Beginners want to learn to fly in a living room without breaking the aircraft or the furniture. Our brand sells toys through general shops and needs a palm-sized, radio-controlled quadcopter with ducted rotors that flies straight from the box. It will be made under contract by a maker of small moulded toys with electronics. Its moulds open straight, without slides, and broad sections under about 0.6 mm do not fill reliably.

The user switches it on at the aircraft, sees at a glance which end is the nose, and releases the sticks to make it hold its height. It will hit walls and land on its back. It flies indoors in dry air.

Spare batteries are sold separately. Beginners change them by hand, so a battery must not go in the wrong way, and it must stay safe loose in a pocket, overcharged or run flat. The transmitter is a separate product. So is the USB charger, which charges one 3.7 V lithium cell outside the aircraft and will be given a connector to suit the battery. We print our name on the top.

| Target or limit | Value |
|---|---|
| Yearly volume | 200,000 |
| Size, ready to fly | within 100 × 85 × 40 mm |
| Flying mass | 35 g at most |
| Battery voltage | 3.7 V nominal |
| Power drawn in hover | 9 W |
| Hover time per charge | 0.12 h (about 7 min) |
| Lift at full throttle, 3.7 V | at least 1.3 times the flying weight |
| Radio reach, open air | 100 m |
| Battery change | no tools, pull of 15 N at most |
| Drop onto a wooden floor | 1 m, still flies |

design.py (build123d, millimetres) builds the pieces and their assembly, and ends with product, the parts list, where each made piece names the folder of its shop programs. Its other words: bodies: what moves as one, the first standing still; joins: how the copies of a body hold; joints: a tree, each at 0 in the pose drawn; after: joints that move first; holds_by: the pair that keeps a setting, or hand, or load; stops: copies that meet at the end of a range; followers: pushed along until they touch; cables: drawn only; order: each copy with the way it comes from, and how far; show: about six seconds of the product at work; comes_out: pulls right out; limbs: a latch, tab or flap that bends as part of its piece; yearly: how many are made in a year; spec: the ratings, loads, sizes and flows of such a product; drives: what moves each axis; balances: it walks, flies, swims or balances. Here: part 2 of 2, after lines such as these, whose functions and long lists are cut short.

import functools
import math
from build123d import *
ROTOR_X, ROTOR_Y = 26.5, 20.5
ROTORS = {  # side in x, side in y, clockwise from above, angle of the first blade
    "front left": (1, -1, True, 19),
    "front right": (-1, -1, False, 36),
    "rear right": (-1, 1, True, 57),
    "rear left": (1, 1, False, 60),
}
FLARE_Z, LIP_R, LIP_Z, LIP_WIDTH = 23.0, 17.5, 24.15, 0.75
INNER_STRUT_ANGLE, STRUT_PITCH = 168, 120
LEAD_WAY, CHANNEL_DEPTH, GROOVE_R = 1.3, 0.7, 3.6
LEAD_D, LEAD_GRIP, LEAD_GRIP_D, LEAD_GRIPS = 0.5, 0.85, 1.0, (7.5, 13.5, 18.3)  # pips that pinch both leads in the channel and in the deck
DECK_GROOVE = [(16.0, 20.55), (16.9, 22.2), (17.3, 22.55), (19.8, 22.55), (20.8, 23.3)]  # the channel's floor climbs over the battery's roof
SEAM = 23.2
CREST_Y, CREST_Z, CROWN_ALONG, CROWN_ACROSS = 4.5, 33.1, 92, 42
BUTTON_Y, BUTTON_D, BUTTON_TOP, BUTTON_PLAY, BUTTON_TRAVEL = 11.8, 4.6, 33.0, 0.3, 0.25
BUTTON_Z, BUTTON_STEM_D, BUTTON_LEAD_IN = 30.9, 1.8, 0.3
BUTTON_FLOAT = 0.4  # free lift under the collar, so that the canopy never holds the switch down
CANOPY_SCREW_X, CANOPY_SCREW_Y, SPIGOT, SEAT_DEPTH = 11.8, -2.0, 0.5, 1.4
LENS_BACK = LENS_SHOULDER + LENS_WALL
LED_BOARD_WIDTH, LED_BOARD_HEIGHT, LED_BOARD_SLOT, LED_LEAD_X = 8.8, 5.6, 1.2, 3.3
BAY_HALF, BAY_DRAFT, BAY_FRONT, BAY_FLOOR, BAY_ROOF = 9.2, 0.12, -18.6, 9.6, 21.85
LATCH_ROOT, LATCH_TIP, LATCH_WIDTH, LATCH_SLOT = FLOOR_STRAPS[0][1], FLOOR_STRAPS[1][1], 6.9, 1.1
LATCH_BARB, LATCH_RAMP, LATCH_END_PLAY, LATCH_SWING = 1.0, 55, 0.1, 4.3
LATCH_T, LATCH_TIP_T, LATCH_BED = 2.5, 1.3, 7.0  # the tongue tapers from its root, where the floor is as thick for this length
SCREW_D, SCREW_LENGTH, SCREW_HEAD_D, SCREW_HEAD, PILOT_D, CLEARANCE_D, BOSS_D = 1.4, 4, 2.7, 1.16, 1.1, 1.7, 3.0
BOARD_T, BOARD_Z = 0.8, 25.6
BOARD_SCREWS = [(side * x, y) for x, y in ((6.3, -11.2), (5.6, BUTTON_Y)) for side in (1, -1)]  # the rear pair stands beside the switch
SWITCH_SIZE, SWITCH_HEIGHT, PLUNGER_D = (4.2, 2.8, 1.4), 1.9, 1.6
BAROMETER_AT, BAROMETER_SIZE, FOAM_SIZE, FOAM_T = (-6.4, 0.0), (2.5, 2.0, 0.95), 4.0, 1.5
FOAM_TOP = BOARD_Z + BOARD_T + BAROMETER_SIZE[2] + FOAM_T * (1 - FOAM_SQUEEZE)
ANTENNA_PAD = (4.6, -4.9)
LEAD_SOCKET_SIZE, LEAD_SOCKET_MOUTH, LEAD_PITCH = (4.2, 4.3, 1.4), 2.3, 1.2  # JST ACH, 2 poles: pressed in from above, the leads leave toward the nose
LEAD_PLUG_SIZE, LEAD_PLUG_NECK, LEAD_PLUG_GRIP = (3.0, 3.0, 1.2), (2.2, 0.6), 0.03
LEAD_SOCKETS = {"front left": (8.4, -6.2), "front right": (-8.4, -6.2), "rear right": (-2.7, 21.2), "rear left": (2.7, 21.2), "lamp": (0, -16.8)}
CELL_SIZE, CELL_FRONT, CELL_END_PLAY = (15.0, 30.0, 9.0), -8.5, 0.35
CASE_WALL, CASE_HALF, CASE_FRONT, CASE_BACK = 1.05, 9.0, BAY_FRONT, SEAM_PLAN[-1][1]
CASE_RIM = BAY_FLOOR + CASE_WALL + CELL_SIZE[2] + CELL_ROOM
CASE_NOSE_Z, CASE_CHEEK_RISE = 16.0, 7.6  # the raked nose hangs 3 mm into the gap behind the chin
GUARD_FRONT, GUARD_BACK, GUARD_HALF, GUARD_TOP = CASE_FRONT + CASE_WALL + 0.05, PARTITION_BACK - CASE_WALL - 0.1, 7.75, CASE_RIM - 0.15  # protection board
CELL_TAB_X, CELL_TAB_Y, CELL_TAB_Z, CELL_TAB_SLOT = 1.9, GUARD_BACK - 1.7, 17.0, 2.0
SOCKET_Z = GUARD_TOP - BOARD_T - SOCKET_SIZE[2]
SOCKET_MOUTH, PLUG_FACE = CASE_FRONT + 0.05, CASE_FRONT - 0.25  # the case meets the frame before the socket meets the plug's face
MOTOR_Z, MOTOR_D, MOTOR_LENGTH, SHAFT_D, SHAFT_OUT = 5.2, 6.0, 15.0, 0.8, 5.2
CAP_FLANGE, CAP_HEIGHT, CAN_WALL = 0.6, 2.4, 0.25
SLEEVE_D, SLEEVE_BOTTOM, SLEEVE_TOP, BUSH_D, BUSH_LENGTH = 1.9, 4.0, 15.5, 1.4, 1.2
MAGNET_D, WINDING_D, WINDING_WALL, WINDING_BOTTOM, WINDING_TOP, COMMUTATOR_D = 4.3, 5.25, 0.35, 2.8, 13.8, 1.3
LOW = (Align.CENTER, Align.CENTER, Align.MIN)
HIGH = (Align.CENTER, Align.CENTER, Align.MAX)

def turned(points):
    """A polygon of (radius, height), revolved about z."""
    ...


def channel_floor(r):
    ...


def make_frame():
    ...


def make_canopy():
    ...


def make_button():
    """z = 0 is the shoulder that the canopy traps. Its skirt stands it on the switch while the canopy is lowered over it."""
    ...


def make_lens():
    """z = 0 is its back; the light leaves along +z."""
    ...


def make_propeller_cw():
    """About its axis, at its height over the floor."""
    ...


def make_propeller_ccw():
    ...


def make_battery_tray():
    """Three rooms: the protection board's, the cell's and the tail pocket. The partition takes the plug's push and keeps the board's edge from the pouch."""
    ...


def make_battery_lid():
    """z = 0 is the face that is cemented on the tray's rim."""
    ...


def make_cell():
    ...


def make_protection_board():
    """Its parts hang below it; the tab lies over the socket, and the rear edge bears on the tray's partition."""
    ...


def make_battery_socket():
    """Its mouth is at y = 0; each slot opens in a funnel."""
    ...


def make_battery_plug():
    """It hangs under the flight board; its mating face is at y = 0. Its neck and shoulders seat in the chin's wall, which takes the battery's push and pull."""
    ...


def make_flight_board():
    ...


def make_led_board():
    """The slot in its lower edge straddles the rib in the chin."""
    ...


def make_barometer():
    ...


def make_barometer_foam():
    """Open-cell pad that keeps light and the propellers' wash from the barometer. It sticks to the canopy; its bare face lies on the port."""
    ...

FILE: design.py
def lead_plug_body(width):
    with BuildPart() as body:
        with BuildSketch(Plane.XY.offset(LEAD_SOCKET_SIZE[2] - LEAD_PLUG_SIZE[2])):
            with Locations((0, LEAD_PLUG_NECK[1] - LEAD_SOCKET_MOUTH)):
                Rectangle(width, LEAD_PLUG_SIZE[1], align=(Align.CENTER, Align.MIN))
                Rectangle(*LEAD_PLUG_NECK, align=(Align.CENTER, Align.MAX))
        extrude(amount=LEAD_PLUG_SIZE[2])
    return body.part


def make_lead_plug():
    """About its socket's origin. Its shoulders fit the socket one way round only, and hold it against a pull on the leads."""
    return lead_plug_body(LEAD_PLUG_SIZE[0])


def make_lead_socket():
    with BuildPart() as socket:
        with Locations((0, -LEAD_SOCKET_MOUTH)):
            Box(*LEAD_SOCKET_SIZE, align=(Align.CENTER, Align.MIN, Align.MIN))
        add(lead_plug_body(LEAD_PLUG_SIZE[0] - LEAD_PLUG_GRIP), mode=Mode.SUBTRACT)
    return socket.part


def make_screw():
    """Pan-head tapping screw 1.4 x 4 with a cross recess."""
    shank, head = SCREW_D / 2, SCREW_HEAD_D / 2
    with BuildPart() as screw:
        add(turned([(0, -SCREW_LENGTH), (0.15, -SCREW_LENGTH), (shank, 1.1 - SCREW_LENGTH), (shank, 0), (head, 0), (head, 0.65), (head - 0.4, SCREW_HEAD), (0, SCREW_HEAD)]))
        with BuildSketch(Plane.XY.offset(SCREW_HEAD)):
            for turn in (0, 90):
                Rectangle(SCREW_D, 0.35, rotation=turn)
        extrude(amount=-0.6, mode=Mode.SUBTRACT)
    return screw.part


def make_switch():
    with BuildPart() as switch:
        Box(*SWITCH_SIZE, align=LOW)
        with Locations((0, 0, SWITCH_SIZE[2] - 0.3 - BUTTON_TRAVEL)):
            Cylinder(PLUNGER_D / 2 + 0.03, SWITCH_HEIGHT, align=LOW, mode=Mode.SUBTRACT)
    return switch.part


def make_switch_plunger():
    with BuildPart() as plunger:
        with Locations((0, 0, SWITCH_HEIGHT)):
            Cylinder(PLUNGER_D / 2, SWITCH_HEIGHT - SWITCH_SIZE[2] + 0.3, align=HIGH)
    return plunger.part


# ---------------------------------------------------------------- motor, bought as a unit; z = 0 is the face of its end cap

def make_motor_can():
    """Drawn shell with the sleeve that carries magnet and bushes."""
    shell, sleeve, bore, roof = MOTOR_D / 2, SLEEVE_D / 2, BUSH_D / 2, MOTOR_LENGTH - 0.4
    return turned([(shell, CAP_FLANGE), (shell, MOTOR_LENGTH - 0.3), (shell - 0.3, MOTOR_LENGTH), (sleeve, MOTOR_LENGTH), (sleeve, SLEEVE_TOP), (bore, SLEEVE_TOP), (bore, SLEEVE_BOTTOM),
                   (sleeve, SLEEVE_BOTTOM), (sleeve, roof), (shell - CAN_WALL, roof), (shell - CAN_WALL, CAP_FLANGE)])


def make_motor_end_cap():
    spigot, rim = MOTOR_D / 2 - CAN_WALL, MOTOR_D / 2 - 0.04
    return turned([(0, 0), (rim - 0.15, 0), (rim, 0.15), (rim, CAP_FLANGE), (spigot, CAP_FLANGE), (spigot, CAP_HEIGHT), (spigot - 0.6, CAP_HEIGHT), (spigot - 0.6, CAP_FLANGE), (0, CAP_FLANGE)])


def make_motor_magnet():
    return turned([(SLEEVE_D / 2, SLEEVE_BOTTOM), (MAGNET_D / 2, SLEEVE_BOTTOM), (MAGNET_D / 2, WINDING_TOP), (SLEEVE_D / 2, WINDING_TOP)])


def make_motor_bush():
    bore = SHAFT_D / 2 + 0.015
    return turned([(bore, 0), (BUSH_D / 2, 0), (BUSH_D / 2, BUSH_LENGTH), (bore, BUSH_LENGTH)])


def make_motor_brush():
    """A leaf that stands on the end cap and bears on the commutator."""
    with BuildPart() as brush:
        with Locations((COMMUTATOR_D / 2, 0, CAP_FLANGE)):
            Box(0.12, 2.6, 1.3, align=(Align.MIN, Align.CENTER, Align.MIN))
    return brush.part


def make_motor_shaft():
    end = MOTOR_LENGTH + SHAFT_OUT
    return turned([(0, CAP_FLANGE), (SHAFT_D / 2, CAP_FLANGE), (SHAFT_D / 2, end - 0.15), (SHAFT_D / 2 - 0.1, end), (0, end)])


def make_motor_winding():
    """Cup winding on its commutator."""
    cup, bore, disc = WINDING_D / 2, SHAFT_D / 2, SLEEVE_BOTTOM - 0.1
    return turned([(bore, CAP_FLANGE + 0.3), (COMMUTATOR_D / 2, CAP_FLANGE + 0.3), (COMMUTATOR_D / 2, WINDING_BOTTOM), (cup, WINDING_BOTTOM), (cup, WINDING_TOP), (cup - WINDING_WALL, WINDING_TOP), (cup - WINDING_WALL, disc), (bore, disc)])


# ---------------------------------------------------------------- places and cable runs

BOARD_TOP = BOARD_Z + BOARD_T
AXES = {name: (sx * ROTOR_X, sy * ROTOR_Y) for name, (sx, sy, _, _) in ROTORS.items()}


def motor_places(z=0.0, turn=0):
    return [Location((x, y, MOTOR_Z + z), (0, 0, turn)) for x, y in AXES.values()]


def propeller_place(name):
    return Location((*AXES[name], 0), (0, 0, ROTORS[name][3]))


def pole_place(socket, lead):
    """Where a lead enters its plug: 1 is the supply, on the +x side in every plug, and -1 the switched side."""
    x, y = LEAD_SOCKETS[socket]
    return x + lead * LEAD_PITCH / 2, y - LEAD_SOCKET_MOUTH, BOARD_TOP + LEAD_SOCKET_SIZE[2] - LEAD_PLUG_SIZE[2] / 2


def cable(d, finish, points, first, last, body="frame"):
    """A lead through points, which leaves along first and arrives along last."""
    spots = [Vector(p) for p in points]
    ways = [Vector(first), *[(b - a) / (b - a).length ** 2 + (c - b) / (c - b).length ** 2 for a, b, c in zip(spots, spots[1:], spots[2:])], Vector(last)]
    return {"d": d, "finish": finish, "through": [[body, [round(v, 2) for v in p], [round(v, 2) for v in w.normalized()]] for p, w in zip(spots, ways)]}


def motor_lead(name, lead):
    """From the end cap round the foot, up the pod, along the strut's channel and the deck's groove, then in a slack arch over the board's edge to its plug."""
    sx, sy, clockwise, _ = ROTORS[name]
    rise, lift, groove = GROOVE_R - 0.33, 0.35, DECK_GROOVE[2][1] + 0.32
    way = [(0.1, MOTOR_Z), (0.6, 4.05), (1.7, 3.6), (2.8, 4.1), (rise - 0.03, MOTOR_Z), (rise, 6.2), (rise, 12.4), (rise, 13.4), (3.6, 14.5), *[(r, channel_floor(r) + lift) for r in (5.2, 10.0, 14.3)],
           (15.4, 20.85), (16.35, 22.1), (17.4, groove - 0.03), (18.6 if sy < 0 else 19.2, groove)]
    along = Vector(1, 0).rotate(Axis.Z, INNER_STRUT_ANGLE)
    outer = lead * sx  # 1 for the lead that ends further from the middle
    aside = Vector(-along.Y, along.X) * (0.27 * outer)
    flat = [(Vector(ROTOR_X, -ROTOR_Y) + along * r + aside, z) for r, z in way]
    if sy < 0:
        arch = [(7.0, -16.4 - 0.27 * outer, 24.2), (7.05 + 0.1 * outer, -16.1 - 0.27 * outer, 26.4), (7.3 + 0.3 * outer, -14.2, 28.3), (7.9 + 0.45 * outer, -11.4, 28.1)]
    else:
        arch = [(6.35, 16.25 + 0.27 * outer, 24.2), (6.25, 15.9 + 0.3 * outer, 26.8), (4.8 + 0.1 * outer, 15.5 + 0.4 * outer, 28.4), (3.1 + 0.5 * outer, 16.6 + 0.25 * outer, 27.9)]
    points = [*[(sx * p.X, -sy * p.Y, z) for p, z in flat], *[(sx * x, y, z) for x, y, z in arch], pole_place(name, lead)]
    return cable(LEAD_D, (("blue", "red") if clockwise else ("black", "white"))[lead > 0] + " plastic", points, (0, 0, -1), (0, 1, 0))


def lamp_lead(lead):
    """From the LED board up round the flight board's nose to its plug."""
    points = [(lead * LED_LEAD_X, LENS_BACK + BOARD_T, SEAM), (lead * LED_LEAD_X, -23.3, 24.7), (lead * 2.7, -22.9, 26.7), (lead * 1.2, -21.2, 27.6), pole_place("lamp", lead)]
    return cable(LEAD_D, ("black", "red")[lead > 0] + " plastic", points, (0, 1, 0), (0, 1, 0))


if __name__ == "__main__":
    cw, ccw, screw, lead_socket, lead_plug = make_propeller_cw(), make_propeller_ccw(), make_screw(), make_lead_socket(), make_lead_plug()
    can, end_cap, magnet, bush, brush = make_motor_can(), make_motor_end_cap(), make_motor_magnet(), make_motor_bush(), make_motor_brush()
    shaft, winding = make_motor_shaft(), make_motor_winding()
    assembly = Compound(children=[
        Location() * make_frame(),  # Frame-1
        Location() * make_canopy(),  # Canopy-1
        Location((0, BUTTON_Y, BUTTON_Z)) * make_button(),  # Button-1
        Location((0, LENS_BACK, SEAM), (90, 0, 0)) * make_lens(),  # Lens-1
        propeller_place("front left") * cw,  # Propeller CW-1
        propeller_place("front right") * ccw,  # Propeller CCW-1
        propeller_place("rear right") * cw,  # Propeller CW-2
        propeller_place("rear left") * ccw,  # Propeller CCW-2
        *[place * can for place in motor_places()],  # Motor can
        *[place * end_cap for place in motor_places()],  # Motor end cap
        *[place * magnet for place in motor_places()],  # Motor magnet
        *[place * bush for z in (SLEEVE_BOTTOM, SLEEVE_TOP - BUSH_LENGTH) for place in motor_places(z)],  # Motor bush
        *[place * brush for turn in (0, 180) for place in motor_places(0, turn)],  # Motor brush
        *[place * shaft for place in motor_places()],  # Motor shaft
        *[place * winding for place in motor_places()],  # Motor winding
        Location((0, 0, BOARD_Z)) * make_flight_board(),  # Flight board-1
        Location((0, BUTTON_Y, BOARD_TOP)) * make_switch(),  # Switch-1
        Location((0, BUTTON_Y, BOARD_TOP)) * make_switch_plunger(),  # Switch plunger-1
        Location((*BAROMETER_AT, BOARD_TOP)) * make_barometer(),  # Barometer-1
        Location((*BAROMETER_AT, FOAM_TOP - FOAM_T)) * make_barometer_foam(),  # Barometer foam-1
        *[Location((x, y, BOARD_TOP)) * lead_socket for x, y in LEAD_SOCKETS.values()],  # Lead socket
        *[Location((x, y, BOARD_TOP)) * lead_plug for x, y in LEAD_SOCKETS.values()],  # Lead plug
        *[Location((x, y, BOARD_TOP)) * screw for x, y in BOARD_SCREWS],  # Screw
        *[Location((side * CANOPY_SCREW_X, CANOPY_SCREW_Y, SEAM - SEAT_DEPTH), (180, 0, 0)) * screw for side in (1, -1)],  # Screw
        Location((0, LENS_BACK + BOARD_T, SEAM), (90, 0, 0)) * make_led_board(),  # LED board-1
        Location((0, PLUG_FACE, SOCKET_Z)) * make_battery_plug(),  # Battery plug-1
        Location() * make_battery_tray(),  # Battery tray-1
        Location((0, 0, CASE_RIM)) * make_battery_lid(),  # Battery lid-1
        Location((0, CELL_FRONT, BAY_FLOOR + CASE_WALL)) * make_cell(),  # Cell-1
        Location((0, 0, GUARD_TOP), (0, 180, 0)) * make_protection_board(),  # Protection board-1
        Location((0, SOCKET_MOUTH, SOCKET_Z)) * make_battery_socket(),  # Battery socket-1
    ])

MOTOR = "brushed coreless DC motor 6 x 15 mm, 3.7 V, 1.2 A, 59000 rpm"
SWITCH = "tact switch 4.2 x 2.8 x 1.9, 2 N, 50 mA"
PROPELLERS = ["Propeller CW-1", "Propeller CCW-1", "Propeller CW-2", "Propeller CCW-2"]
UP, DOWN = [0, 0, 1], [0, 0, -1]
NUMBERED = list(enumerate(ROTORS, 1))
SOCKETS, PLUGS = ([f"Lead {half}-{k + 1}" for k in range(len(LEAD_SOCKETS))] for half in ("socket", "plug"))


def motor_copies(k):
    return [*[f"Motor {part}-{k}" for part in ("can", "end cap", "magnet", "shaft", "winding")], *[f"Motor {part}-{n}" for part in ("bush", "brush") for n in (k, k + len(ROTORS))]]


product = {
    "name": "Mini ducted quadcopter drone (toy)",
    "yearly": 200000,
    "pieces": {
        "Frame": {"folder": "frame", "material": "PP", "finish": "#2b2d2e plastic"},
        "Canopy": {"folder": "canopy", "material": "ABS", "finish": "#f8f8f8 plastic"},
        "Button": {"folder": "button", "material": "ABS", "finish": "#f8f8f8 plastic"},
        "Lens": {"folder": "lens", "material": "PC", "finish": "clear"},
        "Propeller CW": {"folder": "propeller_cw", "material": "PA6", "finish": "#353738 plastic"},
        "Propeller CCW": {"folder": "propeller_ccw", "material": "PA6", "finish": "#353738 plastic"},
        "Battery tray": {"folder": "battery_tray", "material": "ABS", "finish": "black plastic"},
        "Battery lid": {"folder": "battery_lid", "material": "ABS", "finish": "black plastic"},
        "Flight board": {"folder": "flight_board", "material": "FR4", "finish": "green plastic"},
        "LED board": {"folder": "led_board", "material": "FR4", "finish": "black plastic"},
        "Protection board": {"folder": "protection_board", "material": "FR4", "finish": "green plastic"},
        "Barometer foam": {"folder": "barometer_foam", "material": "foam", "finish": "dark grey foam"},
        "Motor can": {"bought": MOTOR, "material": "steel", "finish": "nickel", "grams": 0.6},
        "Motor end cap": {"bought": MOTOR, "material": "PA6", "finish": "white plastic", "grams": 0.03},
        "Motor magnet": {"bought": MOTOR, "material": "steel", "finish": "blackened steel", "grams": 0.8},
        "Motor bush": {"bought": MOTOR, "material": "sintered bronze", "finish": "bronze", "grams": 0.01},
        "Motor brush": {"bought": MOTOR, "material": "phosphor bronze", "finish": "brass", "grams": 0.003},
        "Motor shaft": {"bought": MOTOR, "material": "stainless steel 420", "finish": "steel", "grams": 0.08},
        "Motor winding": {"bought": MOTOR, "material": "copper", "finish": "copper", "grams": 0.25},
        "Switch": {"bought": SWITCH, "material": "PA6", "finish": "steel", "grams": 0.04},
        "Switch plunger": {"bought": SWITCH, "material": "PA6", "finish": "black plastic", "grams": 0.005},
        "Barometer": {"bought": "pressure sensor BMP280, LGA 2.5 x 2.0", "material": "steel", "finish": "steel", "grams": 0.01},
        "Lead socket": {"bought": "JST ACH header BM02B-ACHSS, 2 poles at 1.2 mm, 2 A", "material": "PA6", "finish": "white plastic", "grams": 0.03},
        "Lead plug": {"bought": "JST ACH plug ACHR-02V-S, 2 poles at 1.2 mm, 2 A, crimped on its leads", "material": "PA6", "finish": "white plastic", "grams": 0.02},
        "Screw": {"bought": "TAPPING 1.4x4"},
        "Cell": {"bought": "lithium polymer pouch cell 901530, 3.7 V 0.3 Ah, 25 C", "material": "aluminium", "finish": "aluminium", "grams": 7.2},
        "Battery plug": {"bought": "battery blade plug, 3 poles at 2.0 mm, 7 A, right angle, through-hole", "material": "PA6", "finish": "black plastic", "grams": 0.35},
        "Battery socket": {"bought": "battery blade socket, 3 poles at 2.0 mm, 7 A, surface mount", "material": "PA6", "finish": "black plastic", "grams": 0.15},
    },
    "bodies": {
        "frame": ["Frame-1"],
        **{f"{name} rotor": [f"Motor shaft-{k}", f"Motor winding-{k}", PROPELLERS[k - 1]] for k, name in NUMBERED},
        "button": ["Button-1"],
        "plunger": ["Switch plunger-1"],
        "battery": ["Battery tray-1", "Battery lid-1", "Cell-1", "Protection board-1", "Battery socket-1"],
    },
    "joins": [
        *[[f"Motor can-{k}", "Frame-1", "press"] for k, _ in NUMBERED],
        *[[PROPELLERS[k - 1], f"Motor shaft-{k}", "press"] for k, _ in NUMBERED],
        ["Switch-1", "Flight board-1", "solder"],
        ["Barometer-1", "Flight board-1", "solder"],
        ["Battery plug-1", "Flight board-1", "solder"],
        *[[socket, "Flight board-1", "solder"] for socket in SOCKETS],
        *[[plug, socket, "press"] for plug, socket in zip(PLUGS, SOCKETS)],
        ["Lens-1", "LED board-1", "glue"],  # a drop of UV adhesive on each peg
        ["Barometer foam-1", "Canopy-1", "glue"],  # self-adhesive on that side only
        ["Battery socket-1", "Protection board-1", "solder"],
        ["Cell-1", "Battery tray-1", "glue"],  # double-sided tape
        ["Battery lid-1", "Battery tray-1", "glue"],  # solvent cement
    ],
    "joints": [
        *[{"name": f"{name} rotor", "type": "hinge", "on": "frame", "moves": f"{name} rotor", "at": [*AXES[name], MOTOR_Z + SLEEVE_TOP], "axis": DOWN if ROTORS[name][2] else UP} for name in ROTORS],
        {"name": "button", "type": "slide", "on": "frame", "moves": "button", "at": [0, BUTTON_Y, BUTTON_Z], "axis": DOWN, "range": [-BUTTON_FLOAT, BUTTON_TRAVEL], "holds_by": "hand"},  # rests on the plunger, whose dome returns it
        {"name": "plunger", "type": "slide", "on": "frame", "moves": "plunger", "at": [0, BUTTON_Y, BOARD_TOP + SWITCH_SIZE[2]], "axis": DOWN, "range": [0, BUTTON_TRAVEL]},
        {"name": "battery", "type": "slide", "on": "frame", "moves": "battery", "at": [0, 0, CASE_NOSE_Z], "axis": [0, 1, 0], "range": [0, CASE_BACK - CASE_FRONT], "comes_out": True, "after": {"latch": LATCH_SWING}, "holds_by": ["Frame-1", "Battery tray-1"]},  # the pull itself bends the latch aside
    ],
    "limbs": [{"name": "latch", "of": "Frame-1", "box": [[-LATCH_WIDTH / 2 - 0.2, LATCH_ROOT + 0.1, BAY_FLOOR - LATCH_T - 0.5], [LATCH_WIDTH / 2 + 0.2, LATCH_TIP + 0.5, BAY_FLOOR + 1.5]], "at": [0, LATCH_ROOT + 0.1, BAY_FLOOR - LATCH_T / 2], "axis": [-1, 0, 0], "range": [0, LATCH_SWING]}],
    "followers": [{"joint": "plunger", "between": ["Switch plunger-1", "Button-1"], "toward": -1}],
    "stops": [{"joint": "button", "at": -BUTTON_FLOAT, "between": ["Button-1", "Canopy-1"]}, {"joint": "battery", "at": 0, "between": ["Battery tray-1", "Frame-1"]}],
    # Hover takes 7.8 gf and 0.4 mN m a rotor at 30500 rpm; full throttle gives about 12 gf at 0.67 mN m, over 1.5 times the weight in all.
    # speed is the motor's free speed, which the propeller holds to about 38000 rpm
    "drives": [{"joint": f"{name} rotor", "by": [f"Motor can-{k}", f"Motor winding-{k}"], "rated": 0.0004, "peak": 0.0009, "speed": 354000, "brake": False} for k, name in NUMBERED],
    "balances": True,
    # VBAT 3.7 V, 2.4 A in hover, 4.8 A at full throttle, 5 A at the controller's limit: cell tabs (7.5 A) > protection board > socket > plug (7 A) > flight board J1.
    # The protection board cuts the cell off above 4.3 V, under 2.8 V and over about 8 A (7 A when warm), in place of a fuse. The controller reads its voltage and temperature.
    # VSW, 60 mA: load switch Q6. The button SW1 turns it on, the controller holds it through Q7 and lets go on a long press, when idle or at 3.2 V. Off, the cell gives 4 uA.
    # +3V0, 60 mA: regulator U5 on VSW, for controller U1, radio U2, gyro U3 and barometer U4, which all sit on the flight board.
    # Motors, 0.8 A each in hover, 1.2 A at full throttle and 1.6 A at peak: low-side MOSFETs Q1 to Q4 with flyback diodes, sockets J2 to J5 (2 A), two leads each along the channel struts. No brakes or encoders.
    # A shunt under each MOSFET lets the controller hold that motor to 1.6 A and the four to 5 A, and cut a jammed one (3.4 A) within 0.1 s.
    # Nose LED, 12 mA: VBAT and Q5, socket J6. Cell thermistor, between the tabs on the protection board: middle blade of the plug. Aerial: wire on pad J7.
    # Stop: the transmitter's throttle, the button, or pulling the battery; pull-downs hold the MOSFETs off in reset and when switched off.
    "cables": [
        *[motor_lead(name, lead) for name in ROTORS for lead in (1, -1)],
        *[lamp_lead(lead) for lead in (1, -1)],
        *[cable(0.4, "nickel", [(side * CELL_TAB_X, CELL_FRONT, CELL_TAB_Z), (side * CELL_TAB_X, CELL_TAB_Y, GUARD_TOP - BOARD_T)], (0, -1, 0), UP, "battery") for side in (1, -1)],  # the cell's flat tabs, 1.5 x 0.1
        cable(0.5, "white plastic", [(*ANTENNA_PAD, BOARD_TOP), (4.7, -3.2, 29.3), (4.8, 2.0, 30.3), (4.8, 10.0, 30.3), (4.6, 23.0, 29.2)], UP, (0, 1, 0)),
    ],
    "order": [
        {"put": ["Frame-1"]},
        *[{"put": motor_copies(k), "from": UP, "travel": 25} for k, _ in NUMBERED],  # their leads are laid in the channels, with the plugs left out over the ducts
        {"group": "lamp", "steps": [{"put": ["LED board-1"]}, {"put": ["Lens-1"], "from": [0, -1, 0], "travel": 5}]},
        {"put": ["@lamp"], "from": UP, "travel": 10},
        {"group": "flight board", "steps": [
            {"put": ["Flight board-1"]},
            {"put": ["Switch-1", "Switch plunger-1"], "from": UP, "travel": 5},
            {"put": ["Barometer-1", *SOCKETS], "from": UP, "travel": 5},
            {"put": ["Battery plug-1"], "from": DOWN, "travel": 5}]},
        {"put": ["@flight board"], "from": UP, "travel": 14},
        {"put": [f"Screw-{k}" for k in range(1, 5)], "from": UP, "travel": 10},
        {"put": PLUGS, "from": UP, "travel": 2},
        {"put": ["Button-1"], "from": UP, "travel": 5},
        {"group": "canopy", "steps": [{"put": ["Canopy-1"]}, {"put": ["Barometer foam-1"], "from": DOWN, "travel": 15}]},
        {"put": ["@canopy"], "from": UP, "travel": 15},
        {"put": ["Screw-5", "Screw-6"], "from": DOWN, "travel": 18},
        {"group": "protection", "steps": [{"put": ["Protection board-1"]}, {"put": ["Battery socket-1"], "from": DOWN, "travel": 5}]},
        {"group": "battery", "steps": [
            {"put": ["Battery tray-1"]},
            {"put": ["Cell-1"], "from": UP, "travel": 12},
            {"put": ["@protection"], "from": UP, "travel": 8},
            {"put": ["Battery lid-1"], "from": UP, "travel": 5}]},
        {"put": ["@battery"], "from": [0, 1, 0], "travel": 50},
        {"put": PROPELLERS, "from": UP, "travel": 10},
    ],
    "show": [
        {"move": {"button": BUTTON_TRAVEL}, "seconds": 0.3},
        {"move": {"button": 0}, "light": True, "seconds": 0.5},
        {"move": {f"{name} rotor": 360 for name in ROTORS}, "seconds": 1.4},
        {"move": {f"{name} rotor": 3240 for name in ROTORS}, "seconds": 3.8, "steady": True},
    ],
    "spec": {"size": [2 * (ROTOR_X + LIP_R), 2 * (ROTOR_Y + LIP_R), CREST_Z], "grams": 28, "volts": 3.7, "watts": 9, "run_hours": 0.12},
}
